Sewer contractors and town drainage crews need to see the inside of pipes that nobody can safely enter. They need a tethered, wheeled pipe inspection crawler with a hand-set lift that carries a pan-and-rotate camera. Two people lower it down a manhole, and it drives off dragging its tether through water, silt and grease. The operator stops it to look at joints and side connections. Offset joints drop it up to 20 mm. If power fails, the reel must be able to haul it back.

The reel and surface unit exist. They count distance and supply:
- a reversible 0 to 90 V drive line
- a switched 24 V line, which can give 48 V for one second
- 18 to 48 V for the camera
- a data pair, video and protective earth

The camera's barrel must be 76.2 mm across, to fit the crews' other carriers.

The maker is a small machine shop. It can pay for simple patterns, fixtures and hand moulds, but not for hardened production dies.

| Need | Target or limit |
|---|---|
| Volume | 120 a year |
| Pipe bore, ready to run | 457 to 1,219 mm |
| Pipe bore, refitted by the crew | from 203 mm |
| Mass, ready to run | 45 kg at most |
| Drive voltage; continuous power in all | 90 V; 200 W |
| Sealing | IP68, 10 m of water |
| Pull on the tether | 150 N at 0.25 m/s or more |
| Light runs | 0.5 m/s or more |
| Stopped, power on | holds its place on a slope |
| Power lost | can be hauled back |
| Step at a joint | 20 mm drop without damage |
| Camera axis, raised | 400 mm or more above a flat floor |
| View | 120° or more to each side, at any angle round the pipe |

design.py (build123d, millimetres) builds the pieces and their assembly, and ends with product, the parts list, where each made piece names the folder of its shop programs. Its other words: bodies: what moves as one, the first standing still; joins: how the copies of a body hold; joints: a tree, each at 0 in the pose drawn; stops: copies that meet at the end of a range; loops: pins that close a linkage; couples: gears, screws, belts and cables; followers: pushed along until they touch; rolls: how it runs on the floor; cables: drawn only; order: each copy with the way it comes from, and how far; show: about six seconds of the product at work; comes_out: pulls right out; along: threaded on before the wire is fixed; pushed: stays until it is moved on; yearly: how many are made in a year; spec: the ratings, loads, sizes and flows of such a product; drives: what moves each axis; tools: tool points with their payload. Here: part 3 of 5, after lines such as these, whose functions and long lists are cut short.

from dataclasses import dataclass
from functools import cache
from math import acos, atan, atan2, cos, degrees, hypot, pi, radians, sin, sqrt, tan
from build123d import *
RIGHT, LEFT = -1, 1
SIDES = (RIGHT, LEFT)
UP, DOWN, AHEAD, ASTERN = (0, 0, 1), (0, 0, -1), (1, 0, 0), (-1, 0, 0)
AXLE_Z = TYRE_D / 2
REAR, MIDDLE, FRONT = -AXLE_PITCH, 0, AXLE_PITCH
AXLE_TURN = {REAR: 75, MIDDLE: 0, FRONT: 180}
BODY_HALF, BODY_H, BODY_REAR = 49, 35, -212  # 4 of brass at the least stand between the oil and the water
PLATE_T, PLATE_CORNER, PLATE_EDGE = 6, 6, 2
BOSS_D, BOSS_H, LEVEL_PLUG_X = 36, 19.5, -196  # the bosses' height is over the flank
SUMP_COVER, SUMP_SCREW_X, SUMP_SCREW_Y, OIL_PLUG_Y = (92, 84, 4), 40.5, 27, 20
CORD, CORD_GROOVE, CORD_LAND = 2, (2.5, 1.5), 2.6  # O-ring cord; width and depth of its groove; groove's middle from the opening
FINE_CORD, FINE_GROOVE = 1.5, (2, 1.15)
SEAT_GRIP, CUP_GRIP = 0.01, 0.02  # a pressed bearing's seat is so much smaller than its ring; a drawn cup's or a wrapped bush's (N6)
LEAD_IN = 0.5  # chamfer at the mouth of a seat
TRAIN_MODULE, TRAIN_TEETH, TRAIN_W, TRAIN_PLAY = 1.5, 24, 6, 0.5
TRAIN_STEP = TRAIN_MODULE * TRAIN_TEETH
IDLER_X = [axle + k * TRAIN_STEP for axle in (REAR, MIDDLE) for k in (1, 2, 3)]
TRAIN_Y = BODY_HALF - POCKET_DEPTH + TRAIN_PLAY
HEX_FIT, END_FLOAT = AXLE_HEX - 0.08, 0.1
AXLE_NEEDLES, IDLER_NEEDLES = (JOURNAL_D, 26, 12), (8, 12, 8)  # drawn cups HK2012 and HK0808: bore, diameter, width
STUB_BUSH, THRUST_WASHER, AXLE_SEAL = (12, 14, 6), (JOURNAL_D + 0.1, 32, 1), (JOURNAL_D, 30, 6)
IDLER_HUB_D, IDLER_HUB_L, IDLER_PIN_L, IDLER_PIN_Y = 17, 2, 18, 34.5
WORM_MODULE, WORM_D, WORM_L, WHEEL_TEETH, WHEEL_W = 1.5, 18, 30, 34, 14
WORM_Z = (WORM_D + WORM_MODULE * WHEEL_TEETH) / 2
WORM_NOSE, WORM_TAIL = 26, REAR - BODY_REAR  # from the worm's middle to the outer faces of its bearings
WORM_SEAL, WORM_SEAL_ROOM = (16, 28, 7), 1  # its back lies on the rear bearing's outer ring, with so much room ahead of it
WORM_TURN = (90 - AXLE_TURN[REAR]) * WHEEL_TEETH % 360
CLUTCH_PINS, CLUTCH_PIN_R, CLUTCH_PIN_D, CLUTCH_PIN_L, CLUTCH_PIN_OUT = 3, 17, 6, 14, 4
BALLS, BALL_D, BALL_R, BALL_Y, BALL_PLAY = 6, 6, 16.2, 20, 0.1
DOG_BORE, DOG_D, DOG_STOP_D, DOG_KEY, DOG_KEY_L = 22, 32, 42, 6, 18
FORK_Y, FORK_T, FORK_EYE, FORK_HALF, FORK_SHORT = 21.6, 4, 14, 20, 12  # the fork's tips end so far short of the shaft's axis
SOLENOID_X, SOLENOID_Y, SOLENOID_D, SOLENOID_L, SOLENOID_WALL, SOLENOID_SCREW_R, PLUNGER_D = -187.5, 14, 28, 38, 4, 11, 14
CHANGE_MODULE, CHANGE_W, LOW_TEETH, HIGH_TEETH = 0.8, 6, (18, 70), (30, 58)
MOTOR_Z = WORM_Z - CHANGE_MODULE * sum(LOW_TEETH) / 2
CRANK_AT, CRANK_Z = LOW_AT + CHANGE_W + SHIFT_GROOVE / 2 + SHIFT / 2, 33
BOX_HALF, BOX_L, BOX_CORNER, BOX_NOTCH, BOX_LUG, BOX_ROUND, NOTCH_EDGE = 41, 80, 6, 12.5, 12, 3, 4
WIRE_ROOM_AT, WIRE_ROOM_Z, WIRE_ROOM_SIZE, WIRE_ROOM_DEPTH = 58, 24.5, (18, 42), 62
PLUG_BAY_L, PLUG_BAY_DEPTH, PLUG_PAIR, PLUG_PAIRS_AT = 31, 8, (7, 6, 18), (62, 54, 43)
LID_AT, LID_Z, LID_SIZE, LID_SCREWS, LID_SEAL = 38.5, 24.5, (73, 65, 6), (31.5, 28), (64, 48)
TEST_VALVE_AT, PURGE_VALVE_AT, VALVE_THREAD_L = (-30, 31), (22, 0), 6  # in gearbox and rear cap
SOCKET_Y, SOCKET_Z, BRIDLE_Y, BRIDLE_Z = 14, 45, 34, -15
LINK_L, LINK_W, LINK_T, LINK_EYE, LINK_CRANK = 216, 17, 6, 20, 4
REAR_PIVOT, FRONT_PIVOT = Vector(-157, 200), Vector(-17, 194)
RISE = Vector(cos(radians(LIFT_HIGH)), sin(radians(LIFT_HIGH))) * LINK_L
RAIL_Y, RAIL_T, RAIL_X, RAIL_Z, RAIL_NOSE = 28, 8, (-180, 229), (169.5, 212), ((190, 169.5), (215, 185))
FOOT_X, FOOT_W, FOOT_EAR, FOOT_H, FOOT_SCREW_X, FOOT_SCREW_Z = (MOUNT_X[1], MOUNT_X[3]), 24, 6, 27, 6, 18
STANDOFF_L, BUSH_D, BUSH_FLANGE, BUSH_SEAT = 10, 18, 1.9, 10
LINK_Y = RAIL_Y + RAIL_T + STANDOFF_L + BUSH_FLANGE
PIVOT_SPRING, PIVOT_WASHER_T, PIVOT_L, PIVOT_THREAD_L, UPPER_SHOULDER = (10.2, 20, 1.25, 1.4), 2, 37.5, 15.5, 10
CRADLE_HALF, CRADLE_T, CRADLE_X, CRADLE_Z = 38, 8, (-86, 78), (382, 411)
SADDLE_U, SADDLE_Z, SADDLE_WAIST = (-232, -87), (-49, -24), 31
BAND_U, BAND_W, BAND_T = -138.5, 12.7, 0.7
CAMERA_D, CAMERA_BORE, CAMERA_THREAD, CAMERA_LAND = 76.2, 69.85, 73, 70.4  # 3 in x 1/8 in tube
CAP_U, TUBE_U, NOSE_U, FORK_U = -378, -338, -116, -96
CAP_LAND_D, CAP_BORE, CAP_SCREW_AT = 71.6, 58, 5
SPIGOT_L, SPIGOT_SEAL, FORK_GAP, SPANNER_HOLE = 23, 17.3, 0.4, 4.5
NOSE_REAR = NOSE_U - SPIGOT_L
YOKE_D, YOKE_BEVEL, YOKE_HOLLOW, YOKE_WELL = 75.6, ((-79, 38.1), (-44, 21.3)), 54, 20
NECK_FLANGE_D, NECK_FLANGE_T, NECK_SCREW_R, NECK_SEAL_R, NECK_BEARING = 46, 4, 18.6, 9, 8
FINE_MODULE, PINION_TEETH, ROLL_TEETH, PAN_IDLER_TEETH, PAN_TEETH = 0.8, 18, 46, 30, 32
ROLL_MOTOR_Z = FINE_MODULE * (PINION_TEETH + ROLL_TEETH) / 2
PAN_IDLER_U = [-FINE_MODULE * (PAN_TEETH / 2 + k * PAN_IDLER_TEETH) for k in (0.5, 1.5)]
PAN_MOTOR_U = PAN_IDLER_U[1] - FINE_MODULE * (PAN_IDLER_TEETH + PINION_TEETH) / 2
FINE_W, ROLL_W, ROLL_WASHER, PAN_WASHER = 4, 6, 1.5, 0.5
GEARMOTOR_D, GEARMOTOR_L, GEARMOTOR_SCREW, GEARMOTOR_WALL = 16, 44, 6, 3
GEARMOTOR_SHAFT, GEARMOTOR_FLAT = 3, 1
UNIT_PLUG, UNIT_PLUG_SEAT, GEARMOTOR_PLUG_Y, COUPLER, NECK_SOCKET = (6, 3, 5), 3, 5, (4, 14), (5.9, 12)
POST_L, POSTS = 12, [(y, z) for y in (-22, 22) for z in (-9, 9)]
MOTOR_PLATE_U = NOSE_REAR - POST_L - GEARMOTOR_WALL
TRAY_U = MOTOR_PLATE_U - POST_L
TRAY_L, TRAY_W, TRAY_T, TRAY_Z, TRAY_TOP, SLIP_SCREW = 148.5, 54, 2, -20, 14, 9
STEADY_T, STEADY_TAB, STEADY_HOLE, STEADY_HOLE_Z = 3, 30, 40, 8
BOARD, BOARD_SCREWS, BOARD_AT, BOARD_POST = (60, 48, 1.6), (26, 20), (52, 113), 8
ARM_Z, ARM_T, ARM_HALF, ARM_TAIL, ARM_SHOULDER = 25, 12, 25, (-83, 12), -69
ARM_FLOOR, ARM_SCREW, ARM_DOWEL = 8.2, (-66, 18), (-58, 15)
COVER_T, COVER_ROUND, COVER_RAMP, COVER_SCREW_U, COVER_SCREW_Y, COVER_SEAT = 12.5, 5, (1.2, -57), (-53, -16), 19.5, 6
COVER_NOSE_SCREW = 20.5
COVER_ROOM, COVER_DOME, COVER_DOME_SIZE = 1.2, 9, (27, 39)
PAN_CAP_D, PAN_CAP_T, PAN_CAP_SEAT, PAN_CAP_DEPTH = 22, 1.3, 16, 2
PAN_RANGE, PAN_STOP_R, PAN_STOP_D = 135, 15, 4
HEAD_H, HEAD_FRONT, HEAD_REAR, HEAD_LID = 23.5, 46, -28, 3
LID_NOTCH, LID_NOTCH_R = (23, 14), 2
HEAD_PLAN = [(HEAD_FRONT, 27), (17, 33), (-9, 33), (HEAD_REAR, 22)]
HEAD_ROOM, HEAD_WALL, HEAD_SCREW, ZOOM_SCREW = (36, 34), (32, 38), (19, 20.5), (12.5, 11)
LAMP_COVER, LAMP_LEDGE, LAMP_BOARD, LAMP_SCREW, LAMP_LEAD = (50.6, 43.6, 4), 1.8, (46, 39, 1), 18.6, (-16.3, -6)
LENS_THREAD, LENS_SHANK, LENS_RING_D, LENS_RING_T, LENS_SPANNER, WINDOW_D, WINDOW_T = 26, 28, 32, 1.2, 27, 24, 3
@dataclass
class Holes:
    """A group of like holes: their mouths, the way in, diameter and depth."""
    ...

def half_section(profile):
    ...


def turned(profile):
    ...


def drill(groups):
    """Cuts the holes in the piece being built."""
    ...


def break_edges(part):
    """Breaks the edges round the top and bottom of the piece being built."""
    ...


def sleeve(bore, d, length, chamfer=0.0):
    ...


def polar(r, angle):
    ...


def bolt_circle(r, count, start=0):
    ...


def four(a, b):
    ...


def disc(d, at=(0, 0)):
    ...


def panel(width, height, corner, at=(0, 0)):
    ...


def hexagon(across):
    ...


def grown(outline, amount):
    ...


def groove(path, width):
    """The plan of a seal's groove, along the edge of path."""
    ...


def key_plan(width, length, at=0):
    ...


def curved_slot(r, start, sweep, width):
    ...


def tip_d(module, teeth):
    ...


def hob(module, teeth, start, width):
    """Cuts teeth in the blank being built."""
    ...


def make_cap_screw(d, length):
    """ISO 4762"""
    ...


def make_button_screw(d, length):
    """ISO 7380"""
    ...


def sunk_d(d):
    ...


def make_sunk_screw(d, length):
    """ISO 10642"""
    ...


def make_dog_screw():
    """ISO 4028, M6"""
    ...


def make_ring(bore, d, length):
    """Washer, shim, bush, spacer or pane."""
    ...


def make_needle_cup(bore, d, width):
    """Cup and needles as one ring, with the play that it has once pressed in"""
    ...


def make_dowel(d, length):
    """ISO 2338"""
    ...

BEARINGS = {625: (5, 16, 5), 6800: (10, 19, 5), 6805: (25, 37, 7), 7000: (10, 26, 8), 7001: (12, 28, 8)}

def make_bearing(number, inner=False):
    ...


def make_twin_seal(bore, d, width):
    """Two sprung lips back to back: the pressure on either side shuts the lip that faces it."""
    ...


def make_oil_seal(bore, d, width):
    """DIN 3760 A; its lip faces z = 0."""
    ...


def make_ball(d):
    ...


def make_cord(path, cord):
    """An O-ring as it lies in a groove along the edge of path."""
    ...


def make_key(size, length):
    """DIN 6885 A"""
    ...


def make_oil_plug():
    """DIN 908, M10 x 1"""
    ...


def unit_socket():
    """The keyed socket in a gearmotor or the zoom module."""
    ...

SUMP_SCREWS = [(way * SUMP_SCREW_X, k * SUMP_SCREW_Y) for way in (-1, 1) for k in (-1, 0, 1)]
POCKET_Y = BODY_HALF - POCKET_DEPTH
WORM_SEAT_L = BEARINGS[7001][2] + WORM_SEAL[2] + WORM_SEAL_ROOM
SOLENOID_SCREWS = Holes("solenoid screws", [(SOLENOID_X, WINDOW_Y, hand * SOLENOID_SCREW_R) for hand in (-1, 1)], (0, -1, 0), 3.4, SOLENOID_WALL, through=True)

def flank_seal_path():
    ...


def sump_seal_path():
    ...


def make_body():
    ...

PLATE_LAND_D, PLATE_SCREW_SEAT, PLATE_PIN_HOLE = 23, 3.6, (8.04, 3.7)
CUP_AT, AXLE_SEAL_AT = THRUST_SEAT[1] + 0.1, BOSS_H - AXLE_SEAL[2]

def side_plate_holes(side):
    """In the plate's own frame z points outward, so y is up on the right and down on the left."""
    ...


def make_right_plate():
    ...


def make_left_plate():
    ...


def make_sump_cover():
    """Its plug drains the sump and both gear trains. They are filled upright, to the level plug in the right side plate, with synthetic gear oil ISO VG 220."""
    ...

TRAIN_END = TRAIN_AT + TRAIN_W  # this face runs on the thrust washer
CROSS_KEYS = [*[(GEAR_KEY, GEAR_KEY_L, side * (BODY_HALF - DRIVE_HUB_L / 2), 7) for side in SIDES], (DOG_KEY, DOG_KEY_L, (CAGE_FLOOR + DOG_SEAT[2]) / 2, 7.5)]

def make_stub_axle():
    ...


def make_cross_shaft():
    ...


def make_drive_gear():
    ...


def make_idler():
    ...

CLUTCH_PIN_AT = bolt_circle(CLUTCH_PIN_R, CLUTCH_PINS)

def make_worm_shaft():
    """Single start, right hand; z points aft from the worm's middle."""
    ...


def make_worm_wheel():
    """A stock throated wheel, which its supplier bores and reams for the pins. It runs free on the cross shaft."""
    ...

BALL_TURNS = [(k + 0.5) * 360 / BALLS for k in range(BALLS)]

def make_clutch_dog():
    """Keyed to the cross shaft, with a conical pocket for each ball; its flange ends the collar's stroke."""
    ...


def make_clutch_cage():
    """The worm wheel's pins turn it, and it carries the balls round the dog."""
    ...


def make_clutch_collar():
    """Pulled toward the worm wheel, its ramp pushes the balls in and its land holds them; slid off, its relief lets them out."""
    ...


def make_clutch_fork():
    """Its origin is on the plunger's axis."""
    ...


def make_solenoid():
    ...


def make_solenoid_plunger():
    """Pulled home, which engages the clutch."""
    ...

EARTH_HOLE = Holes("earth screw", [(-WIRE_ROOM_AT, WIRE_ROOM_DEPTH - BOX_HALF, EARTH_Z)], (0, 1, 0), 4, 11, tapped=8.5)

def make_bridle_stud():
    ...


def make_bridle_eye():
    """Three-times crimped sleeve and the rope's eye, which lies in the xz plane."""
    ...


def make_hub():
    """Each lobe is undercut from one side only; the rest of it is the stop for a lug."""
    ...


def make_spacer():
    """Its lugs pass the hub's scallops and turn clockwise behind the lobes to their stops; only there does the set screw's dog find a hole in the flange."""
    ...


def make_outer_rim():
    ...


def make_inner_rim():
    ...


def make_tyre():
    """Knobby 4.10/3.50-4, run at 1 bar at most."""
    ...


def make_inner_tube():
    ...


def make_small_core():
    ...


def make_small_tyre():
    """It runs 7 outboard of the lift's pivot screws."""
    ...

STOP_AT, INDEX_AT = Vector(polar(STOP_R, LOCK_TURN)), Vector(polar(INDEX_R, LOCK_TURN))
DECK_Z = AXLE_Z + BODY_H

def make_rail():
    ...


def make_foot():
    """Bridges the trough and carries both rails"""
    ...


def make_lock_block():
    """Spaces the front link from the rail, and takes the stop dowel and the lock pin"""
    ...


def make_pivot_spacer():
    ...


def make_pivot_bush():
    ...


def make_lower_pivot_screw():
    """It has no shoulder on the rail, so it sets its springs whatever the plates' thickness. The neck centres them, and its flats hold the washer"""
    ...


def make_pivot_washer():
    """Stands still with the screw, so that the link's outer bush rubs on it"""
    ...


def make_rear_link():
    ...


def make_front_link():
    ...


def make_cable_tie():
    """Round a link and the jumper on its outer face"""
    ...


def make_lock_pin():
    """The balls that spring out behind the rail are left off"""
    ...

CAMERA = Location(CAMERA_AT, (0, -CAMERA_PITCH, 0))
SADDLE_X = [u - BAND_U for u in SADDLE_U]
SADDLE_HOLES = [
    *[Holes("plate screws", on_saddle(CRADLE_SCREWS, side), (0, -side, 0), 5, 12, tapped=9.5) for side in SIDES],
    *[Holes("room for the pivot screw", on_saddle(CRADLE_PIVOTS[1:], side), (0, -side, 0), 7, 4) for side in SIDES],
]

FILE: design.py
def saddle_plan():
    with BuildSketch() as sketch:
        with Locations((SADDLE_X[0], 0)):
            Rectangle(SADDLE_X[1] - SADDLE_X[0], 2 * CRADLE_HALF, align=(Align.MIN, Align.CENTER))
        with Locations([(0, side * (SADDLE_WAIST + 10)) for side in SIDES]):
            RectangleRounded(BAND_W + 10, 20, 4.5, mode=Mode.SUBTRACT)
    return sketch.sketch


def make_saddle():
    """Seat for a 3 in camera, waisted for the band."""
    with BuildPart() as saddle:
        extrude(Pos(0, 0, SADDLE_Z[0]) * saddle_plan(), SADDLE_Z[1] - SADDLE_Z[0], dir=UP)
        break_edges(saddle)
        extrude(Plane.YZ * disc(CAMERA_D), -SADDLE_X[0], both=True, mode=Mode.SUBTRACT)
        drill(SADDLE_HOLES)
    return saddle.part


def band_loop():
    """What the band encloses: the camera and the saddle's waist."""
    r, corner = CAMERA_D / 2, Vector(SADDLE_WAIST, SADDLE_Z[0])
    touch = polar(r, degrees(atan(corner.Y / corner.X) + acos(r / corner.length)))
    with BuildSketch() as sketch:
        with BuildLine():
            ThreePointArc(touch, (0, r), (-touch[0], touch[1]))
            Polyline(touch, corner, (-corner.X, corner.Y), (-touch[0], touch[1]))
        make_face()
    return sketch.sketch


def make_band_clamp():
    """Its worm screw draws it tight round camera and saddle."""
    with BuildPart() as clamp:
        extrude(Plane.YZ * grown(band_loop(), BAND_T), BAND_W / 2, both=True)
        with Locations((0, 0, CAMERA_D / 2 + 1)):
            Box(BAND_W + 1.6, 20, 4)
        with Locations(Plane((0, 0, CAMERA_D / 2 + 5.5), z_dir=(0, -1, 0))):
            add(turned([(0, -16), (6, -16), (6, -11), (10.5, -11, 1), (10.5, 9, 1), (6, 9), (6, 11), (0, 11)]))
        extrude(Plane((0, -11, CAMERA_D / 2 + 5.5), z_dir=(0, -1, 0)) * hexagon(8), 5)
        extrude(Plane.YZ * band_loop(), BAND_W, both=True, mode=Mode.SUBTRACT)
    return clamp.part


# ================================================================ camera housing; z points forward
TUBE_L, THREAD_L, SPIGOT_D, SPIGOT_GROOVE = NOSE_U - TUBE_U, 9, CAMERA_LAND - 0.1, 67.2
TUBE_MOUTH = [(CAMERA_BORE, SPIGOT_L + 1), (CAMERA_LAND, SPIGOT_L + 1), (CAMERA_LAND, THREAD_L + 6), (CAMERA_THREAD + 0.4, THREAD_L + 3), (CAMERA_THREAD + 0.4, THREAD_L), (CAMERA_THREAD, THREAD_L), (CAMERA_THREAD, 0), (CAMERA_D, 0, 0.2)]
TUBE_TAIL = [(CAMERA_BORE, SPIGOT_L + 1), (CAMERA_LAND, SPIGOT_L + 1), (CAMERA_LAND, THREAD_L + 4), (CAP_LAND_D, THREAD_L + 2), (CAP_LAND_D, 0, 0.5), (CAMERA_D, 0, 0.2)]
CAMERA_TUBE = TUBE_TAIL + [(d, TUBE_L - z, *edge) for d, z, *edge in TUBE_MOUTH[::-1]]
CAMERA_TUBE_HOLES = [Holes("cap screw", [(hand * CAMERA_D / 2, 0, CAP_SCREW_AT)], (-hand, 0, 0), 3.4, 2.5, sink=sunk_d(3), through=True) for hand in (-1, 1)]  # above and below
SPIGOT_TIP = [(SPIGOT_D, THREAD_L), (SPIGOT_D, SPIGOT_SEAL - 1.3), (SPIGOT_GROOVE, SPIGOT_SEAL - 1.3), (SPIGOT_GROOVE, SPIGOT_SEAL + 1.3), (SPIGOT_D, SPIGOT_SEAL + 1.3), (SPIGOT_D, SPIGOT_L, 0.8)]
SPIGOT = [(SPIGOT_D, 0), (SPIGOT_D, 2.5), (CAMERA_THREAD, 2.5), (CAMERA_THREAD, THREAD_L, 0.7), *SPIGOT_TIP]
CAP_L, CAP_WALL, CAP_FIT = TUBE_U - CAP_U, 6, CAP_LAND_D - 0.1
REAR_CAP = [(0, -CAP_L), (CAMERA_D, -CAP_L, 1), (CAMERA_D, 0, 0.2), (CAP_FIT, 0), (CAP_FIT, THREAD_L, 0.4), *SPIGOT_TIP, (CAP_BORE, SPIGOT_L, 0.5), (CAP_BORE, CAP_WALL - CAP_L), (0, CAP_WALL - CAP_L)]
REAR_CAP_HOLES = [
    Holes("connector", [(0, 0, -CAP_L)], UP, 16, CAP_WALL, tapped=CAP_WALL, pitch=1.5, through=True),
    Holes("purge valve", [(*PURGE_VALVE_AT, -CAP_L)], UP, 8, CAP_WALL, tapped=CAP_WALL, pitch=1, through=True),
    *[Holes("tube screw", [(hand * CAP_FIT / 2, 0, CAP_SCREW_AT)], (-hand, 0, 0), 3, 5.3, tapped=4.5) for hand in (-1, 1)],
]
NOSE_L, NECK_SEAL = FORK_U - FORK_GAP - NOSE_U, (28, 40, 7)
NOSE_SEAT, NOSE_SEAT_D = FORK_U - NECK_BEARING - 7 - NOSE_U, BEARINGS[6805][1] - SEAT_GRIP
CAMERA_NOSE = [
    *[(d, -z, *edge) for d, z, *edge in SPIGOT[::-1]], (CAMERA_D, 0, 0.2), (CAMERA_D, NOSE_L, 0.3), (NECK_SEAL[1], NOSE_L, 0.5), (NECK_SEAL[1], NOSE_L - NECK_SEAL[2]),
    (NOSE_SEAT_D, NOSE_L - NECK_SEAL[2], 0.3), (NOSE_SEAT_D, NOSE_SEAT), (33, NOSE_SEAT), (33, 7 - SPIGOT_L), (NOSE_SEAT_D, 7 - SPIGOT_L), (NOSE_SEAT_D, -SPIGOT_L, 0.4),
]
CAMERA_NOSE_HOLES = [
    Holes("chassis screws", [(z, y, -SPIGOT_L) for y, z in POSTS], UP, 3, 9.5, tapped=7.5),
    *[Holes("pin spanner", [(0, side * CAMERA_D / 2, SPANNER_HOLE)], (0, -side, 0), 5, 4) for side in SIDES],
]


def make_camera_tube():
    with BuildPart() as tube:
        revolve(half_section(CAMERA_TUBE), Axis.Z)
        drill(CAMERA_TUBE_HOLES)
    return tube.part


def make_rear_cap():
    """Pushed straight in once its lead is plugged; its screws lie outside the seal."""
    with BuildPart() as cap:
        revolve(half_section(REAR_CAP), Axis.Z)
        drill(REAR_CAP_HOLES)
    return cap.part


def make_camera_nose():
    with BuildPart() as nose:
        revolve(half_section(CAMERA_NOSE), Axis.Z)
        drill(CAMERA_NOSE_HOLES)
    return nose.part


# ================================================================ camera rotation
NECK_SHOULDER_U = NOSE_REAR - 0.2  # it stands proud of the rear bearing, so that the friction washer bears on the neck itself
ROLL_GEAR_U = NECK_SHOULDER_U - ROLL_WASHER - ROLL_W
NECK_STEP, NECK_THREAD, NECK_END = NECK_SHOULDER_U - FORK_U, (ROLL_GEAR_U - FORK_U, ROLL_GEAR_U - 10.5 - FORK_U), TRAY_U + 0.5 - FORK_U
NECK_BORE = NECK_SOCKET[0] + 0.1
NECK = [
    (NECK_BORE, NECK_END), (7.95, NECK_END, 0.3), (7.95, NECK_THREAD[1]), (16, NECK_THREAD[1], 0.7), (16, NECK_THREAD[0]), (14.6, NECK_THREAD[0]), (14.6, NECK_THREAD[0] + 2), (15.96, NECK_THREAD[0] + 2),
    (15.96, NECK_STEP), (25, NECK_STEP, 0.5), (25, -NECK_BEARING), (NECK_SEAL[0], -NECK_BEARING, 0.5), (NECK_SEAL[0], 0), (NECK_FLANGE_D - 0.05, 0), (NECK_FLANGE_D - 0.05, NECK_FLANGE_T, 0.4),
    (10, NECK_FLANGE_T, 0.5), (10, NECK_STEP + 4), (NECK_BORE, NECK_STEP + 4),
]
NECK_SCREWS = bolt_circle(NECK_SCREW_R, 4, 45)
NECK_HOLES = [Holes("yoke screws", [(x, y, 0) for x, y in NECK_SCREWS], UP, 3.4, NECK_FLANGE_T, sink=sunk_d(3), through=True)]
ROLL_GEAR = [(16, 0, 0.3), (tip_d(FINE_MODULE, ROLL_TEETH), 0), (tip_d(FINE_MODULE, ROLL_TEETH), ROLL_W), (16, ROLL_W, 0.3)]
PINION_AT, PINION_HUB, PINION_BORE, PINION_FLAT = GEARMOTOR_WALL + 0.5, 5, GEARMOTOR_SHAFT + 0.06, GEARMOTOR_FLAT + 0.03
PINION = [(0, 0), (8, 0, 0.3), (8, PINION_HUB), (tip_d(FINE_MODULE, PINION_TEETH), PINION_HUB), (tip_d(FINE_MODULE, PINION_TEETH), PINION_HUB + FINE_W), (0, PINION_HUB + FINE_W)]
GEARMOTOR_HOLES = Holes("face screws", [(0, side * GEARMOTOR_SCREW, 0) for side in SIDES], DOWN, 2, 5, tapped=4)
GEARMOTOR_PILOT = 6
MOTOR_PLATE_HOLES = [
    Holes("motor pilot", [(-ROLL_MOTOR_Z, 0, GEARMOTOR_WALL)], DOWN, GEARMOTOR_PILOT, GEARMOTOR_WALL, reamed=True, through=True),
    Holes("motor screws", [(-ROLL_MOTOR_Z, side * GEARMOTOR_SCREW, GEARMOTOR_WALL) for side in SIDES], DOWN, 2.2, GEARMOTOR_WALL, sink=sunk_d(2), through=True),
]
SENSOR_D, SENSOR_HUB, SLIP_FLANGE, SLIP_L = 23, 12, 2.5, 20

SENSOR_HOLES = Holes("flange screws", [(0, side * SLIP_SCREW, 0) for side in SIDES], UP, 2, FINE_W, tapped=FINE_W, through=True)
BOARD_HOLES = four(*BOARD_SCREWS)
TRAY_POSTS = [(x - at, y) for at in BOARD_AT for x, y in BOARD_HOLES]
TRAY_FLANGE_HOLES = [(0, 0, 9), *[(side * SLIP_SCREW, 0, 2.4) for side in SIDES], *[(y, z, 3.4) for y, z in POSTS]]  # y, z, diameter
POST_D = 4.2
TRAY_HOLES = [Holes("standoffs", [(x, y, TRAY_Z) for x, y in TRAY_POSTS], UP, POST_D, TRAY_T, reamed=True, through=True)]


def make_neck():
    with BuildPart() as neck:
        revolve(half_section(NECK), Axis.Z)
        drill(NECK_HOLES)
    return neck.part


def make_roll_gear():
    """The protective clutch: held between the neck's shoulder and its nut, at radii of 10.1 and 8.6. The nut is set for a slip at 1.2 N m, which takes 640 N at a friction of 0.1."""
    with BuildPart() as gear:
        revolve(half_section(ROLL_GEAR), Axis.Z)
        hob(FINE_MODULE, ROLL_TEETH, 0, ROLL_W)
    return gear.part


def flatted(d, flat):
    """A round section with one flat, so far from its middle."""
    with BuildSketch() as sketch:
        Circle(d / 2)
        with Locations((flat, 0)):
            Rectangle(d, d, align=(Align.MIN, Align.CENTER), mode=Mode.SUBTRACT)
    return sketch.sketch


def make_pinion():
    with BuildPart() as pinion:
        revolve(half_section(PINION), Axis.Z)
        hob(FINE_MODULE, PINION_TEETH, PINION_HUB, FINE_W)
        extrude(flatted(PINION_BORE, PINION_FLAT), PINION_HUB + FINE_W, dir=UP, mode=Mode.SUBTRACT)
    return pinion.part


def make_gearmotor():
    with BuildPart() as motor:
        revolve(half_section([(0, -GEARMOTOR_L), (GEARMOTOR_D, -GEARMOTOR_L, 0.8), (GEARMOTOR_D, 0, 0.2), (GEARMOTOR_PILOT - 0.02, 0), (GEARMOTOR_PILOT - 0.02, 1), (3.1, 1), (3.1, -8), (0, -8)]), Axis.Z)
        extrude(Pos(0, GEARMOTOR_PLUG_Y, -GEARMOTOR_L) * unit_socket(), UNIT_PLUG_SEAT, dir=UP, mode=Mode.SUBTRACT)
        drill([GEARMOTOR_HOLES])
    return motor.part


def make_gearmotor_shaft():
    with BuildPart() as shaft:
        revolve(half_section([(0, -7.8), (GEARMOTOR_SHAFT, -7.8), (GEARMOTOR_SHAFT, PINION_AT), (0, PINION_AT)]), Axis.Z)
        extrude(flatted(GEARMOTOR_SHAFT, GEARMOTOR_FLAT), 12, dir=UP)
    return shaft.part


def make_motor_plate():
    with BuildPart() as plate:
        extrude(disc(68), GEARMOTOR_WALL)
        Hole(14.5)
        with Locations([(z, y) for y, z in POSTS]):
            Hole(1.7)
        drill(MOTOR_PLATE_HOLES)
    return plate.part


def tray_notches():
    """They leave a tab for the steady."""
    with BuildSketch() as sketch:
        with Locations([(-TRAY_L, side * TRAY_W / 2) for side in SIDES]):
            Rectangle(2 * STEADY_T, TRAY_W - STEADY_TAB)
    return sketch.sketch


def make_tray():
    """Carries slip ring and boards; its origin is on the camera's axis, in the flange's front face."""
    with BuildPart() as tray:
        with BuildSketch(Plane.XZ) as side:
            Polygon((-TRAY_L, TRAY_Z), (0, TRAY_Z), (0, TRAY_TOP), (-TRAY_T, TRAY_TOP), (-TRAY_T, TRAY_Z + TRAY_T), (-TRAY_L, TRAY_Z + TRAY_T), align=None)
            fillet([v for v in side.vertices() if (v.X, v.Y) == (0, TRAY_Z)], 2 * TRAY_T)
            fillet([v for v in side.vertices() if (v.X, v.Y) == (-TRAY_T, TRAY_Z + TRAY_T)], TRAY_T)
        extrude(amount=TRAY_W / 2, both=True)
        for y, z, d in TRAY_FLANGE_HOLES:
            extrude(Plane.YZ * disc(d, (y, z)), -TRAY_T, mode=Mode.SUBTRACT)
        extrude(Pos(0, 0, TRAY_Z) * tray_notches(), TRAY_T, dir=UP, mode=Mode.SUBTRACT)
        drill(TRAY_HOLES)
    return tray.part


def make_tray_steady():
    """Sits on the tray's tab and bears on the tube, so that a shock doesn't bend the tray."""
    with BuildPart() as steady:
        with BuildSketch():
            Circle(CAMERA_BORE / 2 - 0.2)
            add(disc(STEADY_HOLE, (0, STEADY_HOLE_Z)), mode=Mode.SUBTRACT)
            with Locations((0, TRAY_Z + TRAY_T / 2)):
                Rectangle(STEADY_TAB + 0.4, TRAY_T + 0.3, mode=Mode.SUBTRACT)
        extrude(amount=STEADY_T)
    return steady.part


def make_angle_sensor(tab=False):
    """Hollow-shaft sensor, held by two screws or by a tab on a pin."""
    with BuildPart() as sensor:
        extrude(disc(SENSOR_D), FINE_W)
        if tab:
            extrude(key_plan(8, 8 - PAN_IDLER_U[0], PAN_IDLER_U[0] / 2), FINE_W)
            with Locations((PAN_IDLER_U[0], 0)):
                Hole(2)
        else:
            drill([SENSOR_HOLES])
        Hole(SENSOR_HUB / 2 + 0.1)
    return sensor.part


def make_slip_ring():
    with BuildPart() as ring:
        revolve(half_section([(0, -SLIP_L), (12.5, -SLIP_L, 0.5), (12.5, -SLIP_FLANGE), (24, -SLIP_FLANGE), (24, 0), (5.2, 0), (5.2, -12), (0, -12)]), Axis.Z)
        with Locations([(0, side * SLIP_SCREW) for side in SIDES]):
            Hole(1.2)
    return ring.part


SLIP_ROTOR_L, SLIP_PLUG = 14.3, (4, 1.5, 5)  # the plug on the rotor's end: diameter, flat, length


def make_slip_rotor():
    with BuildPart() as rotor:
        extrude(disc(4.9), -SLIP_ROTOR_L)
        extrude(flatted(*SLIP_PLUG[:2]), SLIP_PLUG[2], dir=UP)
    return rotor.part


def make_neck_socket():
    """Ends the fork's harness; its flat drives the slip ring's rotor."""
    with BuildPart() as socket:
        revolve(half_section(sleeve(0, *NECK_SOCKET, 0.3)), Axis.Z)
        extrude(flatted(*SLIP_PLUG[:2]), SLIP_PLUG[2], dir=UP, mode=Mode.SUBTRACT)
    return socket.part


def make_board():
    with BuildPart() as board:
        extrude(panel(*BOARD[:2], 2), BOARD[2])
        with Locations(BOARD_HOLES):
            Hole(1.6)
    return board.part


def make_power_board():
    return make_board()


def make_control_board():
    return make_board()


# ================================================================ fork; x points forward, and the origin is on the pan axis
YOKE_FRONT, YOKE_SEAL_R = -48, YOKE_WELL / 2 + 1.8
YOKE_BLANK = [(0, NECK_FLANGE_T), (NECK_FLANGE_D, NECK_FLANGE_T), (NECK_FLANGE_D, 0, 0.4), (YOKE_D, 0, 0.3), (YOKE_D, YOKE_FRONT - FORK_U), (0, YOKE_FRONT - FORK_U)]
YOKE_REAR = Plane((FORK_U, 0, 0), (0, 1, 0), AHEAD)
ARM_SCREWS = [(ARM_SCREW[0], side * ARM_SCREW[1]) for side in SIDES]
ARM_DOWELS = [(ARM_DOWEL[0], side * ARM_DOWEL[1]) for side in SIDES]
COVER_SCREWS = [*[(u, side * COVER_SCREW_Y) for u in COVER_SCREW_U for side in SIDES], (COVER_NOSE_SCREW, 0)]
ARM_SCREW_SEAT, ARM_DOWEL_DEPTH, PAN_PIN_DEPTH, PAN_STOP_GROOVE, PAN_STOP_DEPTH = 7.5, 4, 5.3, (PAN_STOP_D + 0.2, 2.5), 4.2
YOKE_HOLES = [
    Holes("neck screws", [(FORK_U + NECK_FLANGE_T, y, z) for y, z in NECK_SCREWS], AHEAD, 3, 9, tapped=7),
    Holes("cable way", [(FORK_U + NECK_FLANGE_T, 0, 0)], AHEAD, 12, 18, through=True),
    *[Holes("arm screws", [(u, y, hand * ARM_Z) for u, y in ARM_SCREWS], (0, 0, -hand), 4, 13, tapped=10) for hand in (1, -1)],
    *[Holes("arm dowels", [(u, y, hand * ARM_Z) for u, y in ARM_DOWELS], (0, 0, -hand), 3, ARM_DOWEL_DEPTH, reamed=True) for hand in (1, -1)],
]


def yoke_plan():
    """Bevelled flanks, and a hollow front in which the head swings."""
    (tip_u, tip_y), (end_u, end_y) = YOKE_BEVEL
    half = [(FORK_U - 1, tip_y), (tip_u, tip_y), (end_u, end_y)]
    with BuildSketch() as sketch:
        Polygon(*half[::-1], *[(u, -y) for u, y in half], align=None)
        Circle(YOKE_HOLLOW, mode=Mode.SUBTRACT)
    return sketch.sketch


def make_yoke():
    with BuildPart() as yoke:
        with Locations(YOKE_REAR):
            add(turned(YOKE_BLANK))
        extrude(yoke_plan(), YOKE_D, both=True, mode=Mode.INTERSECT)
        for hand in (1, -1):
            with Locations((ARM_TAIL[0], 0, hand * (ARM_Z + 10))):
                Box(-ARM_TAIL[0], YOKE_D, 20, align=(Align.MIN, Align.CENTER, Align.CENTER), mode=Mode.SUBTRACT)
            extrude(Pos(PAN_MOTOR_U, 0, hand * ARM_Z) * groove(disc(2 * YOKE_SEAL_R), FINE_GROOVE[0]), FINE_GROOVE[1], dir=(0, 0, -hand), mode=Mode.SUBTRACT)
        extrude(disc(YOKE_WELL, (PAN_MOTOR_U, 0)), ARM_Z, both=True, mode=Mode.SUBTRACT)
        extrude(YOKE_REAR.offset(NECK_FLANGE_T) * groove(disc(2 * NECK_SEAL_R), FINE_GROOVE[0]), FINE_GROOVE[1], dir=AHEAD, mode=Mode.SUBTRACT)
        drill(YOKE_HOLES)
    return yoke.part


PAN_SEAT_D = BEARINGS[6800][1] - SEAT_GRIP
ARM_BEARING_Z, ARM_GLAND, ARM_RELIEF, ARM_BORE, PINION_WELL = ARM_FLOOR - 5, (12.5, 1), (15.5, 0.4), 10.2, 19
ARM_HOLES = [
    Holes("yoke screws", [(u, y, ARM_T) for u, y in ARM_SCREWS], DOWN, 4.5, ARM_T, head=(7.5, ARM_T - ARM_SCREW_SEAT), through=True),
    Holes("cover screws", [(u, y, ARM_T) for u, y in COVER_SCREWS], DOWN, 3, 8.8, tapped=7),
    Holes("idler pins", [(u, 0, ARM_FLOOR) for u in PAN_IDLER_U], DOWN, 4, PAN_PIN_DEPTH, reamed=True),
    Holes("motor pilot", [(PAN_MOTOR_U, 0, GEARMOTOR_WALL)], DOWN, GEARMOTOR_PILOT, GEARMOTOR_WALL, reamed=True, through=True),
    Holes("motor screws", [(PAN_MOTOR_U, side * GEARMOTOR_SCREW, GEARMOTOR_WALL) for side in SIDES], DOWN, 2.2, GEARMOTOR_WALL, sink=sunk_d(2), through=True),
    Holes("dowels", [(u, y, 0) for u, y in ARM_DOWELS], UP, 3.02, ARM_DOWEL_DEPTH + 0.5, reamed=True),
]


def arm_outline():
    half = [ARM_TAIL, (ARM_SHOULDER, ARM_HALF), (0, ARM_HALF)]
    with BuildSketch() as sketch:
        Polygon(*half[::-1], *[(u, -y) for u, y in half], align=None)
        Circle(ARM_HALF)
    return sketch.sketch


def pan_room(grow=0.0):
    """Room for the pan gears in arm and cover"""
    wheel, idler = [tip_d(FINE_MODULE, teeth) / 2 + 1 + grow for teeth in (PAN_TEETH, PAN_IDLER_TEETH)]
    with BuildSketch() as sketch:
        Circle(wheel)
        add(key_plan(2 * idler, 2 * idler - PAN_IDLER_U[1], PAN_IDLER_U[1] / 2))
        add(disc(PINION_WELL + 2 * grow, (PAN_MOTOR_U, 0)))
        fillet([v for v in sketch.vertices() if 1 < abs(v.Y) and not abs(v.X - PAN_IDLER_U[1]) < 1], 5 - grow)
    return sketch.sketch


def arm_seal_path():
    return pan_room(2.2)


def pan_stop_groove():
    play = degrees((PAN_STOP_GROOVE[0] - PAN_STOP_D) / 2 / PAN_STOP_R)
    return curved_slot(PAN_STOP_R, play - PAN_RANGE, 2 * (PAN_RANGE - play), PAN_STOP_GROOVE[0])


def make_arm():
    relief = ARM_BEARING_Z - ARM_RELIEF[1]
    seat = [(0, 0), (ARM_BORE, 0), (ARM_BORE, ARM_GLAND[1]), ARM_GLAND, (ARM_GLAND[0], relief), (ARM_RELIEF[0], relief), (ARM_RELIEF[0], ARM_BEARING_Z), (PAN_SEAT_D, ARM_BEARING_Z), (PAN_SEAT_D, ARM_FLOOR - LEAD_IN), (PAN_SEAT_D + 2 * LEAD_IN, ARM_FLOOR), (0, ARM_FLOOR)]
    with BuildPart() as arm:
        extrude(arm_outline(), ARM_T, dir=UP)
        extrude(Pos(0, 0, ARM_FLOOR) * pan_room(), ARM_T, dir=UP, mode=Mode.SUBTRACT)
        extrude(Pos(PAN_MOTOR_U, 0, GEARMOTOR_WALL) * disc(PINION_WELL), ARM_T, mode=Mode.SUBTRACT)
        extrude(Pos(0, 0, ARM_T) * groove(arm_seal_path(), FINE_GROOVE[0]), FINE_GROOVE[1], dir=DOWN, mode=Mode.SUBTRACT)
        revolve(half_section(seat), Axis.Z, mode=Mode.SUBTRACT)
        extrude(pan_stop_groove(), PAN_STOP_GROOVE[1], dir=UP, mode=Mode.SUBTRACT)
        drill(ARM_HOLES)
    return arm.part


ARM_COVER_HOLES = [Holes("arm screws", [(u, y, COVER_T) for u, y in COVER_SCREWS], DOWN, 3.4, COVER_T, head=(6, COVER_T - COVER_SEAT), through=True)]
PAN_CAP = [(0, 0.1 - PAN_CAP_DEPTH), (PAN_CAP_SEAT - 0.1, 0.1 - PAN_CAP_DEPTH, 0.3), (PAN_CAP_SEAT - 0.1, 0), (PAN_CAP_D, 0), (PAN_CAP_D, PAN_CAP_T, 0.5), (0, PAN_CAP_T)]


def cover_bar():
    return key_plan(2 * ARM_HALF, 2 * ARM_HALF - ARM_TAIL[0], ARM_TAIL[0] / 2)


def cover_dome():
    """Room for the clutch, or for the lead that turns into the trunnion"""
    width, length = COVER_DOME_SIZE
    return key_plan(width, length, (width - length) / 2)


def make_arm_cover():
    with BuildPart() as cover:
        extrude(cover_bar(), COVER_T)
        fillet(cover.edges().group_by(Axis.Z)[-1], COVER_ROUND)
        extrude(arm_outline(), COVER_T, dir=UP, mode=Mode.INTERSECT)
        with BuildSketch(Plane.XZ):
            Polygon((ARM_TAIL[0], COVER_RAMP[0]), (COVER_RAMP[1], COVER_T), (ARM_TAIL[0], COVER_T), align=None)
        extrude(amount=ARM_HALF, both=True, mode=Mode.SUBTRACT)
        extrude(pan_room(), COVER_ROOM, dir=UP, mode=Mode.SUBTRACT)
        extrude(cover_dome(), COVER_DOME, mode=Mode.SUBTRACT)
        extrude(Pos(0, 0, COVER_T) * disc(PAN_CAP_SEAT), PAN_CAP_DEPTH, dir=DOWN, mode=Mode.SUBTRACT)
        drill(ARM_COVER_HOLES)
    return cover.part


def make_pan_cap():
    """Takes the scraping on the pipe; its seat is blind, so no water passes it."""
    return turned(PAN_CAP)


def make_grommet():
    return turned([(4.2, -1), (8.5, -1), (8.5, 0), (GEARMOTOR_PILOT, 0), (GEARMOTOR_PILOT, GEARMOTOR_WALL), (8.5, GEARMOTOR_WALL), (8.5, GEARMOTOR_WALL + 1), (4.2, GEARMOTOR_WALL + 1)])


# pan gears and trunnions; the trunnion's z = 0 is the head's face
PAN_GEAR_Z = ARM_FLOOR + PAN_WASHER
PAN_GEAR = [(8, 0, 0.2), (tip_d(FINE_MODULE, PAN_TEETH), 0), (tip_d(FINE_MODULE, PAN_TEETH), FINE_W), (8, FINE_W, 0.2)]
PAN_IDLER = [(4.04, -PAN_WASHER), (8, -PAN_WASHER), (8, 0), (tip_d(FINE_MODULE, PAN_IDLER_TEETH), 0), (tip_d(FINE_MODULE, PAN_IDLER_TEETH), FINE_W), (4.04, FINE_W, 0.2)]
TRUNNION_STEP, TRUNNION_SEAT = ARM_Z + ARM_FLOOR - HEAD_H, HEAD_H - HEAD_ROOM[1] / 2
TRUNNION_THREAD = (TRUNNION_STEP + PAN_WASHER + FINE_W, TRUNNION_STEP + 9.6)
TRUNNION = [
    (4.5, -TRUNNION_SEAT, 0.8), (10.04, -TRUNNION_SEAT, 0.4), (10.04, 0), (14, 0), (14, ARM_Z - HEAD_H - 0.3), (10, ARM_Z - HEAD_H - 0.3), (10, TRUNNION_STEP, 0.3), (7.97, TRUNNION_STEP),
    (7.97, TRUNNION_THREAD[0] - 1.5), (7, TRUNNION_THREAD[0] - 1.5), (7, TRUNNION_THREAD[0]), (8, TRUNNION_THREAD[0]), (8, TRUNNION_THREAD[1], 0.5), (4.5, TRUNNION_THREAD[1], 0.5),
]


def make_pan_gear():
    with BuildPart() as gear:
        revolve(half_section(PAN_GEAR), Axis.Z)
        hob(FINE_MODULE, PAN_TEETH, 0, FINE_W)
    return gear.part


def make_pan_idler():
    with BuildPart() as gear:
        revolve(half_section(PAN_IDLER), Axis.Z)
        hob(FINE_MODULE, PAN_IDLER_TEETH, 0, FINE_W)
    return gear.part


def make_trunnion():
    return turned(TRUNNION)


# ================================================================ camera head
HEAD_SCREWS, ZOOM_SCREWS, LAMP_SCREWS = four(*HEAD_SCREW), four(*ZOOM_SCREW), [(side * LAMP_SCREW, 0) for side in SIDES]
LAMP_COVER_U, WALL_T = HEAD_FRONT - LAMP_COVER[2], HEAD_WALL[1] - HEAD_WALL[0]
HEAD_HOLES = [
    *[Holes("trunnion", [(0, 0, hand * HEAD_H)], (0, 0, -hand), 10, TRUNNION_SEAT, reamed=True, through=True) for hand in (1, -1)],
    *[Holes("stop pin", [(PAN_STOP_R, 0, hand * HEAD_H)], (0, 0, -hand), PAN_STOP_D, PAN_STOP_DEPTH, reamed=True) for hand in (1, -1)],
    Holes("cover screws", [(HEAD_REAR, y, z) for y, z in HEAD_SCREWS], AHEAD, 2.5, 8, tapped=6),
    Holes("lens ring", [(HEAD_WALL[1], 0, 0)], ASTERN, LENS_THREAD, WALL_T, tapped=WALL_T, pitch=1, through=True),
    Holes("zoom module's screws", [(HEAD_WALL[1], y, z) for y, z in ZOOM_SCREWS], ASTERN, 2.2, WALL_T, sink=sunk_d(2), through=True),
    Holes("lamp board's screws", [(HEAD_WALL[1], y, z) for y, z in LAMP_SCREWS], ASTERN, 2, 5, tapped=4.2),
    Holes("lamp lead", [(HEAD_WALL[1], *LAMP_LEAD)], ASTERN, 3, WALL_T, through=True),
]
ZOOM_HOLES = Holes("wall screws", [(y, z, 0) for y, z in ZOOM_SCREWS], DOWN, 2, 6, tapped=5)
ZOOM_SIZE = (30, 26, 52)
LENS_AT = HEAD_WALL[1] - HEAD_FRONT
LENS_SEAL_AT, LENS_THREAD_AT = -LAMP_COVER[2] / 2, (LENS_AT - 1.6, LENS_AT - 5.8)
# the ring's shank seats on the head's wall, so its flange keeps the cover in without bending it
LENS_RING = [
    (20, LENS_THREAD_AT[1], 0.3), (LENS_THREAD, LENS_THREAD_AT[1], 0.7), (LENS_THREAD, LENS_THREAD_AT[0]), (24.6, LENS_THREAD_AT[0]), (24.6, LENS_AT), (LENS_SHANK, LENS_AT, 0.2),
    (LENS_SHANK, LENS_SEAL_AT - 0.7), (26.5, LENS_SEAL_AT - 0.7), (26.5, LENS_SEAL_AT + 0.7), (LENS_SHANK, LENS_SEAL_AT + 0.7), (LENS_SHANK, 0),
    (LENS_RING_D, 0), (LENS_RING_D, LENS_RING_T, 0.5), (WINDOW_D + 0.1, LENS_RING_T, 0.4), (WINDOW_D + 0.1, -WINDOW_T), (20, -WINDOW_T),
]
LENS_RING_HOLES = [Holes("pin spanner", [(side * LENS_SPANNER / 2, 0, LENS_RING_T) for side in SIDES], DOWN, 1.5, 1, point=118)]
LAMP_COVER_BORE, LAMP_COVER_PLAY = LENS_SHANK + 0.1, 0.05


def head_outline():
    with BuildSketch() as sketch:
        Polygon(*HEAD_PLAN, *[(u, -y) for u, y in HEAD_PLAN[::-1]], align=None)
        fillet(sketch.vertices().group_by(Axis.X)[-1], 1)
    return sketch.sketch


def head_room():
    return panel(*HEAD_ROOM, 6.5)


def head_seal_path():
    return grown(head_room(), 2)


def lamp_cover_seat():
    return panel(*LAMP_COVER[:2], 6.5)


def lamp_room():
    return grown(lamp_cover_seat(), -LAMP_LEDGE)


def lamp_cover_outline():
    return grown(lamp_cover_seat(), -LAMP_COVER_PLAY)


def lamp_groove_floor():
    return grown(lamp_cover_seat(), -FINE_GROOVE[1])


def lamp_seal_path():
    return grown(lamp_cover_seat(), -FINE_GROOVE[1] / 2)


def make_head():
    with BuildPart() as head:
        extrude(head_outline(), HEAD_H, both=True)
        break_edges(head)
        extrude(Plane.YZ.offset(HEAD_REAR) * head_room(), HEAD_WALL[0] - HEAD_REAR, mode=Mode.SUBTRACT)
        extrude(Plane.YZ.offset(HEAD_REAR) * groove(head_seal_path(), FINE_GROOVE[0]), FINE_GROOVE[1], dir=AHEAD, mode=Mode.SUBTRACT)
        extrude(Plane.YZ.offset(LAMP_COVER_U) * lamp_cover_seat(), LAMP_COVER[2], mode=Mode.SUBTRACT)
        chamfer(head.faces().sort_by(Axis.X)[-1].inner_wires()[0].edges(), LEAD_IN)
        extrude(Plane.YZ.offset(HEAD_WALL[1]) * lamp_room(), HEAD_FRONT, dir=AHEAD, mode=Mode.SUBTRACT)
        drill(HEAD_HOLES)
    return head.part


HEAD_COVER_HOLES = [Holes("head screws", [(y, z, HEAD_LID) for y, z in HEAD_SCREWS], DOWN, 2.9, HEAD_LID, through=True)]


def head_cover_outline():
    return panel(2 * HEAD_PLAN[-1][1], 2 * HEAD_H, 1.5)


def make_head_cover():
    """Two notches in each side edge take a blade to lift it."""
    with BuildPart() as cover:
        extrude(head_cover_outline(), HEAD_LID)
        with Locations(four(*LID_NOTCH)):
            Hole(LID_NOTCH_R)
        drill(HEAD_COVER_HOLES)
    return cover.part


def make_zoom_module():
    with BuildPart() as module:
        extrude(panel(*ZOOM_SIZE[:2], 2), -ZOOM_SIZE[2])
        revolve(half_section([(0, 0), (19, 0), (19, 9, 0.5), (15, 9), (13, 7.5), (0, 8.5)]), Axis.Z)
        extrude(Pos(0, 0, -ZOOM_SIZE[2]) * unit_socket(), UNIT_PLUG_SEAT, dir=UP, mode=Mode.SUBTRACT)
        drill([ZOOM_HOLES])
    return module.part


def make_lens_ring():
    with BuildPart() as ring:
        add(turned(LENS_RING))
        drill(LENS_RING_HOLES)
    return ring.part


def make_lamp_cover():
    """Its seal lies in a groove round its edge and presses outward, so nothing has to clamp it."""
    with BuildPart() as cover:
        extrude(lamp_cover_outline(), LAMP_COVER[2], dir=UP)
        with BuildSketch(Plane.XY.offset(LAMP_COVER[2] / 2)):
            add(lamp_cover_seat())
            add(lamp_groove_floor(), mode=Mode.SUBTRACT)
        extrude(amount=FINE_GROOVE[0] / 2, both=True, mode=Mode.SUBTRACT)
        with Locations((0, 0, LAMP_COVER[2])):
            CounterSinkHole(LAMP_COVER_BORE / 2, LAMP_COVER_BORE / 2 + LEAD_IN, counter_sink_angle=90)
    return cover.part


def make_lamp_board():
    with BuildPart() as board:
        extrude(panel(*LAMP_BOARD[:2], 4.2), LAMP_BOARD[2])
        Hole(LENS_SHANK / 2 + 0.4)
        with Locations(LAMP_SCREWS):
            Hole(1.1)
        with Locations((LAMP_LEAD[0] - 0.7, LAMP_LEAD[1])):
            Hole(1.2)
    return board.part


# ================================================================ places
CHASSIS = Pos(0, 0, AXLE_Z)
GEARBOX = CHASSIS * Pos(BODY_REAR, 0, 0)
AXLES = [(x, side) for x in (REAR, MIDDLE, FRONT) for side in SIDES]
STUBS, SMALL_WHEELS, WHEELS = AXLES[2:], AXLES[2:4], AXLES[:2] + AXLES[4:]
IDLERS = [(x, side) for side in SIDES for x in IDLER_X]
PIVOTS = [(pivot, side) for pivot in (REAR_PIVOT, FRONT_PIVOT) for side in SIDES]
FLIP = Rot(180, 0, 0)


def outward(side, x, y, z=AXLE_Z, turn=0):
    """On one side of the crawler, z pointing out and x turned up from ahead."""
    return Plane((x, side * y, z), (cos(radians(turn)), 0, sin(radians(turn))), (0, side, 0)).location


def on_axle(axle, y):
    return outward(axle[1], axle[0], y, turn=AXLE_TURN[axle[0]])


def aft(at, y, z, turn=0):
    """So far behind the body's rear face, z pointing aft."""
    return Plane((BODY_REAR - at, y, AXLE_Z + z), DOWN, ASTERN).location * Rot(0, 0, turn)


def upright(at, side, inner, thickness, turn=0):
    """A flat piece of the lift, whose inner face lies so far from the middle."""
    return outward(RIGHT, at.X, inner if side == RIGHT else -inner - thickness, at.Y, turn)


def along(u, z=0):
    """In the camera, z pointing forward."""
    return CAMERA * Pos(u, 0, z) * Rot(0, 90, 0)


def head_plane(u):
    return CAMERA * Plane.YZ.offset(u).location


def seats(place, holes, depth=0):
    """Where screws or pins stand in a group of holes, so deep below their mouths."""
    return [place * Plane(Vector(at) + Vector(holes.way) * depth, z_dir=-Vector(holes.way)).location for at in holes.at]


def keyed(place, size, length, middle, floor):
    """Where a key lies in its seat."""
    return place * Plane((floor, 0, middle), UP, AHEAD).location


def radial(place, r, z):
    return place * Plane((r, 0, z), z_dir=AHEAD).location


CROSS = outward(LEFT, REAR, 0, turn=AXLE_TURN[REAR])
SOLENOID = outward(LEFT, SOLENOID_X, SOLENOID_Y)
PINION_TURN = 180 + (180 - WORM_TURN * LOW_TEETH[1]) / LOW_TEETH[0]  # in mesh with the low gear
HIGH_TURN = (180 + (180 - PINION_TURN) * HIGH_TEETH[0]) / HIGH_TEETH[1]
WORM, CLUSTER, PINION_AXIS = aft(-WORM_TAIL, 0, WORM_Z, WORM_TURN), aft(0, 0, WORM_Z, WORM_TURN), aft(0, 0, MOTOR_Z, PINION_TURN)
LID = outward(RIGHT, BODY_REAR - LID_AT, BOX_HALF, AXLE_Z + LID_Z)
CRANK = outward(RIGHT, BODY_REAR - CRANK_AT, BOX_HALF, AXLE_Z + CRANK_Z)
EARTH = GEARBOX * Plane(EARTH_HOLE.at[0], UP, (0, -1, 0)).location
CAN = aft(BOX_L, 0, MOTOR_Z)
PLATES = [outward(side, 0, BODY_HALF) for side in SIDES]
SUMP = CHASSIS * Pos(REAR, 0, -BODY_H) * FLIP
OIL_PLUGS = [SUMP * Pos(0, OIL_PLUG_Y, SUMP_COVER[2]), PLATES[0] * Pos(LEVEL_PLUG_X, 0, PLATE_T)]  # drain, level
SOCKETS = [*[aft(BOX_L, side * SOCKET_Y, SOCKET_Z, -90) for side in SIDES], along(CAP_U) * FLIP * Rot(0, 0, -90)]
AIR_VALVES = [aft(BOX_L, *TEST_VALVE_AT), along(CAP_U) * Pos(*PURGE_VALVE_AT) * FLIP]
PAIRS = [GEARBOX * Pos(-at, PLUG_BAY_DEPTH - BOX_HALF - PLUG_PAIR[1] / 2, WIRE_ROOM_Z) for at in PLUG_PAIRS_AT]  # motor, camera link, solenoid
CAP_PAIR = CAMERA * Pos(TUBE_U - 9, 0, 8) * Rot(90, 0, 0)
EYES = [((-97, -305, 5), 19, -20, 12), ((-128, -253, 5), 13, 90, 0)]  # sleeve's end, heading, roll and rise, as they lie on the floor
EYE_PLACES = [Pos(*at) * Rot(0, 0, turn) * Rot(0, 90 - rise, 0) * Rot(0, 0, roll) for at, turn, roll, rise in EYES]
RAILS = [upright(FRONT_PIVOT, side, RAIL_Y, RAIL_T) for side in SIDES]
FEET = [Pos(x, 0, DECK_Z) for x in FOOT_X]
RAIL_FACE, CRADLE_FACE = RAIL_Y + RAIL_T, CRADLE_HALF + CRADLE_T
PIN_AT = FRONT_PIVOT + INDEX_AT
PIVOT_STACK = PIVOT_WASHER_T + 2 * PIVOT_SPRING[3]  # between the outer bush and the screw's head
PIVOT_HEADS = [outward(side, at.X, LINK_Y + LINK_T + BUSH_FLANGE + PIVOT_STACK, at.Y) for at, side in PIVOTS]
LEFT_LINK = Plane((REAR_PIVOT.X, LINK_Y + LINK_T, REAR_PIVOT.Y), (RISE.X, 0, RISE.Y), (0, 1, 0)).location
ARMS = [CAMERA * turn * Pos(0, 0, ARM_Z) for turn in (Pos(), FLIP)]
COVERS = [arm * Pos(0, 0, ARM_T) for arm in ARMS]
TRUNNIONS = [CAMERA * turn * Pos(0, 0, HEAD_H) for turn in (Pos(), FLIP)]
GEARMOTORS = [along(MOTOR_PLATE_U, ROLL_MOTOR_Z), ARMS[0] * Pos(PAN_MOTOR_U, 0, 0)]
PINIONS = [place * Rot(0, 0, 180 / PINION_TEETH) for place in GEARMOTORS]
TRAY = CAMERA * Pos(TRAY_U, 0, 0)
BOARD_Z = TRAY_Z + BOARD_POST
HEAD_LID_AT = head_plane(HEAD_REAR) * FLIP
LEAD_Z = -ARM_Z - ARM_FLOOR - COUPLER[0] / 2
UNIT_PLUGS = [*[place * Pos(0, GEARMOTOR_PLUG_Y, -GEARMOTOR_L) for place in GEARMOTORS], head_plane(HEAD_WALL[0] - ZOOM_SIZE[2])]
COUPLERS = [*[CAMERA * Pos(-48, side * 8, LEAD_Z) * Rot(0, 90, 0) for side in SIDES], CAMERA * Pos(HEAD_REAR + COUPLER[0] / 2, 8, -8) * Rot(90, 0, 0)]  # pan sensor, head, lamps
CORD_Z, FINE_Z = CORD_GROOVE[1] / 2, FINE_GROOVE[1] / 2

if __name__ == "__main__":
    stub_axle, drive_gear, idler, hub, spacer, pivot_bush = make_stub_axle(), make_drive_gear(), make_idler(), make_hub(), make_spacer(), make_pivot_bush()
    outer_rim, inner_rim, tyre, inner_tube = make_outer_rim(), make_inner_rim(), make_tyre(), make_inner_tube()

    small_core, small_tyre, bridle_stud, bridle_eye = make_small_core(), make_small_tyre(), make_bridle_stud(), make_bridle_eye()
    rail, foot, lock_block, pivot_spacer, rear_link, front_link = make_rail(), make_foot(), make_lock_block(), make_pivot_spacer(), make_rear_link(), make_front_link()
    lower_pivot_screw, pivot_washer = make_lower_pivot_screw(), make_pivot_washer()
    arm, arm_cover, pan_cap, trunnion, pan_idler, pinion = make_arm(), make_arm_cover(), make_pan_cap(), make_trunnion(), make_pan_idler(), make_pinion()
    gearmotor, gearmotor_shaft, dog_screw, lock_pin, cable_tie = make_gearmotor(), make_gearmotor_shaft(), make_dog_screw(), make_lock_pin(), make_cable_tie()
    flank_cord, arm_cord = make_cord(flank_seal_path(), CORD), make_cord(arm_seal_path(), FINE_CORD)
    assembly = Compound(children=[
        CHASSIS * make_body(),  # Body-1
        PLATES[0] * make_right_plate(),  # Right side plate-1
        PLATES[1] * make_left_plate(),  # Left side plate-1
        *[plate * Pos(0, 0, -CORD_Z) * flank_cord for plate in PLATES],  # Flank seal
        *[seat * make_button_screw(4, 10) for plate, side in zip(PLATES, SIDES) for seat in seats(plate, side_plate_holes(side)[0], PLATE_T - PLATE_SCREW_SEAT)],  # Plate screw
        *[seat * make_sunk_screw(4, 12) for plate, side in zip(PLATES, SIDES) for seat in seats(plate, side_plate_holes(side)[1])],  # Corner screw
        SUMP * make_sump_cover(),  # Sump cover-1
        CHASSIS * Pos(0, 0, CORD_Z - BODY_H) * make_cord(sump_seal_path(), CORD),  # Sump seal-1
        *[SUMP * Pos(x, y, SUMP_COVER[2]) * make_button_screw(4, 10) for x, y in SUMP_SCREWS],  # Sump screw
        *[place * make_ring(10.2, 13.5, 1) for place in OIL_PLUGS],  # Oil plug washer
        *[place * Pos(0, 0, 1) * make_oil_plug() for place in OIL_PLUGS],  # Oil plug
        # axles and gear trains
        CROSS * make_cross_shaft(),  # Cross shaft-1
        *[keyed(CROSS, *key) * make_key(*key[:2]) for key in CROSS_KEYS[:2]],  # Gear key
        keyed(CROSS, *CROSS_KEYS[2]) * make_key(DOG_KEY, DOG_KEY_L),  # Clutch key-1
        *[on_axle(axle, BODY_HALF) * drive_gear for axle in AXLES[:2]],  # Drive gear
        *[on_axle(axle, BODY_HALF) * stub_axle for axle in STUBS],  # Stub axle
        *[on_axle(axle, POCKET_Y - STUB_BUSH[2]) * make_ring(*STUB_BUSH) for axle in STUBS],  # Stub bearing
        *[on_axle(axle, BODY_HALF + TRAIN_END + END_FLOAT) * make_ring(*THRUST_WASHER) for axle in AXLES],  # Thrust washer
        *[on_axle(axle, BODY_HALF + CUP_AT) * make_needle_cup(*AXLE_NEEDLES) for axle in AXLES],  # Axle bearing
        *[on_axle(axle, BODY_HALF + AXLE_SEAL_AT) * make_twin_seal(*AXLE_SEAL) for axle in AXLES],  # Axle seal
        *[outward(side, x, TRAIN_Y, turn=x / TRAIN_STEP * 180 / TRAIN_TEETH) * idler for x, side in IDLERS],  # Idler
        *[outward(side, x, TRAIN_Y - IDLER_HUB_L) * make_needle_cup(*IDLER_NEEDLES) for x, side in IDLERS],  # Idler bearing
        *[outward(side, x, IDLER_PIN_Y) * make_dowel(IDLER_NEEDLES[0], IDLER_PIN_L) for x, side in IDLERS],  # Idler pin
        # worm drive and clutch
        CROSS * make_worm_wheel(),  # Worm wheel-1
        *[CROSS * Pos(x, y, WHEEL_W / 2 + CLUTCH_PIN_OUT - CLUTCH_PIN_L) * make_dowel(CLUTCH_PIN_D, CLUTCH_PIN_L) for x, y in CLUTCH_PIN_AT],  # Clutch pin
        CROSS * make_clutch_cage(),  # Clutch cage-1
        *[CROSS * Pos(*polar(BALL_R, turn), BALL_Y) * make_ball(BALL_D) for turn in BALL_TURNS],  # Clutch ball
        CROSS * make_clutch_dog(),  # Clutch dog-1
        CROSS * make_clutch_collar(),  # Clutch collar-1
        outward(LEFT, SOLENOID_X, FORK_Y) * make_clutch_fork(),  # Clutch fork-1
        outward(LEFT, SOLENOID_X, FORK_Y + FORK_T) * make_cap_screw(4, 10),  # Fork screw-1
        SOLENOID * make_solenoid(),  # Clutch solenoid-1
        SOLENOID * make_solenoid_plunger(),  # Clutch solenoid plunger-1
        *[seat * make_cap_screw(3, 8) for seat in seats(CHASSIS, SOLENOID_SCREWS)],  # Solenoid screw
        WORM * make_worm_shaft(),  # Worm shaft-1
        WORM * Pos(0, 0, -WORM_NOSE) * make_bearing(7000),  # Front worm bearing-1
        WORM * Pos(0, 0, -WORM_NOSE) * make_bearing(7000, True),  # Front worm bearing inner ring-1
        aft(WORM_SEAL_ROOM - WORM_SEAT_L, 0, WORM_Z) * make_oil_seal(*WORM_SEAL),  # Worm seal-1
        CLUSTER * FLIP * make_bearing(7001),  # Rear worm bearing-1
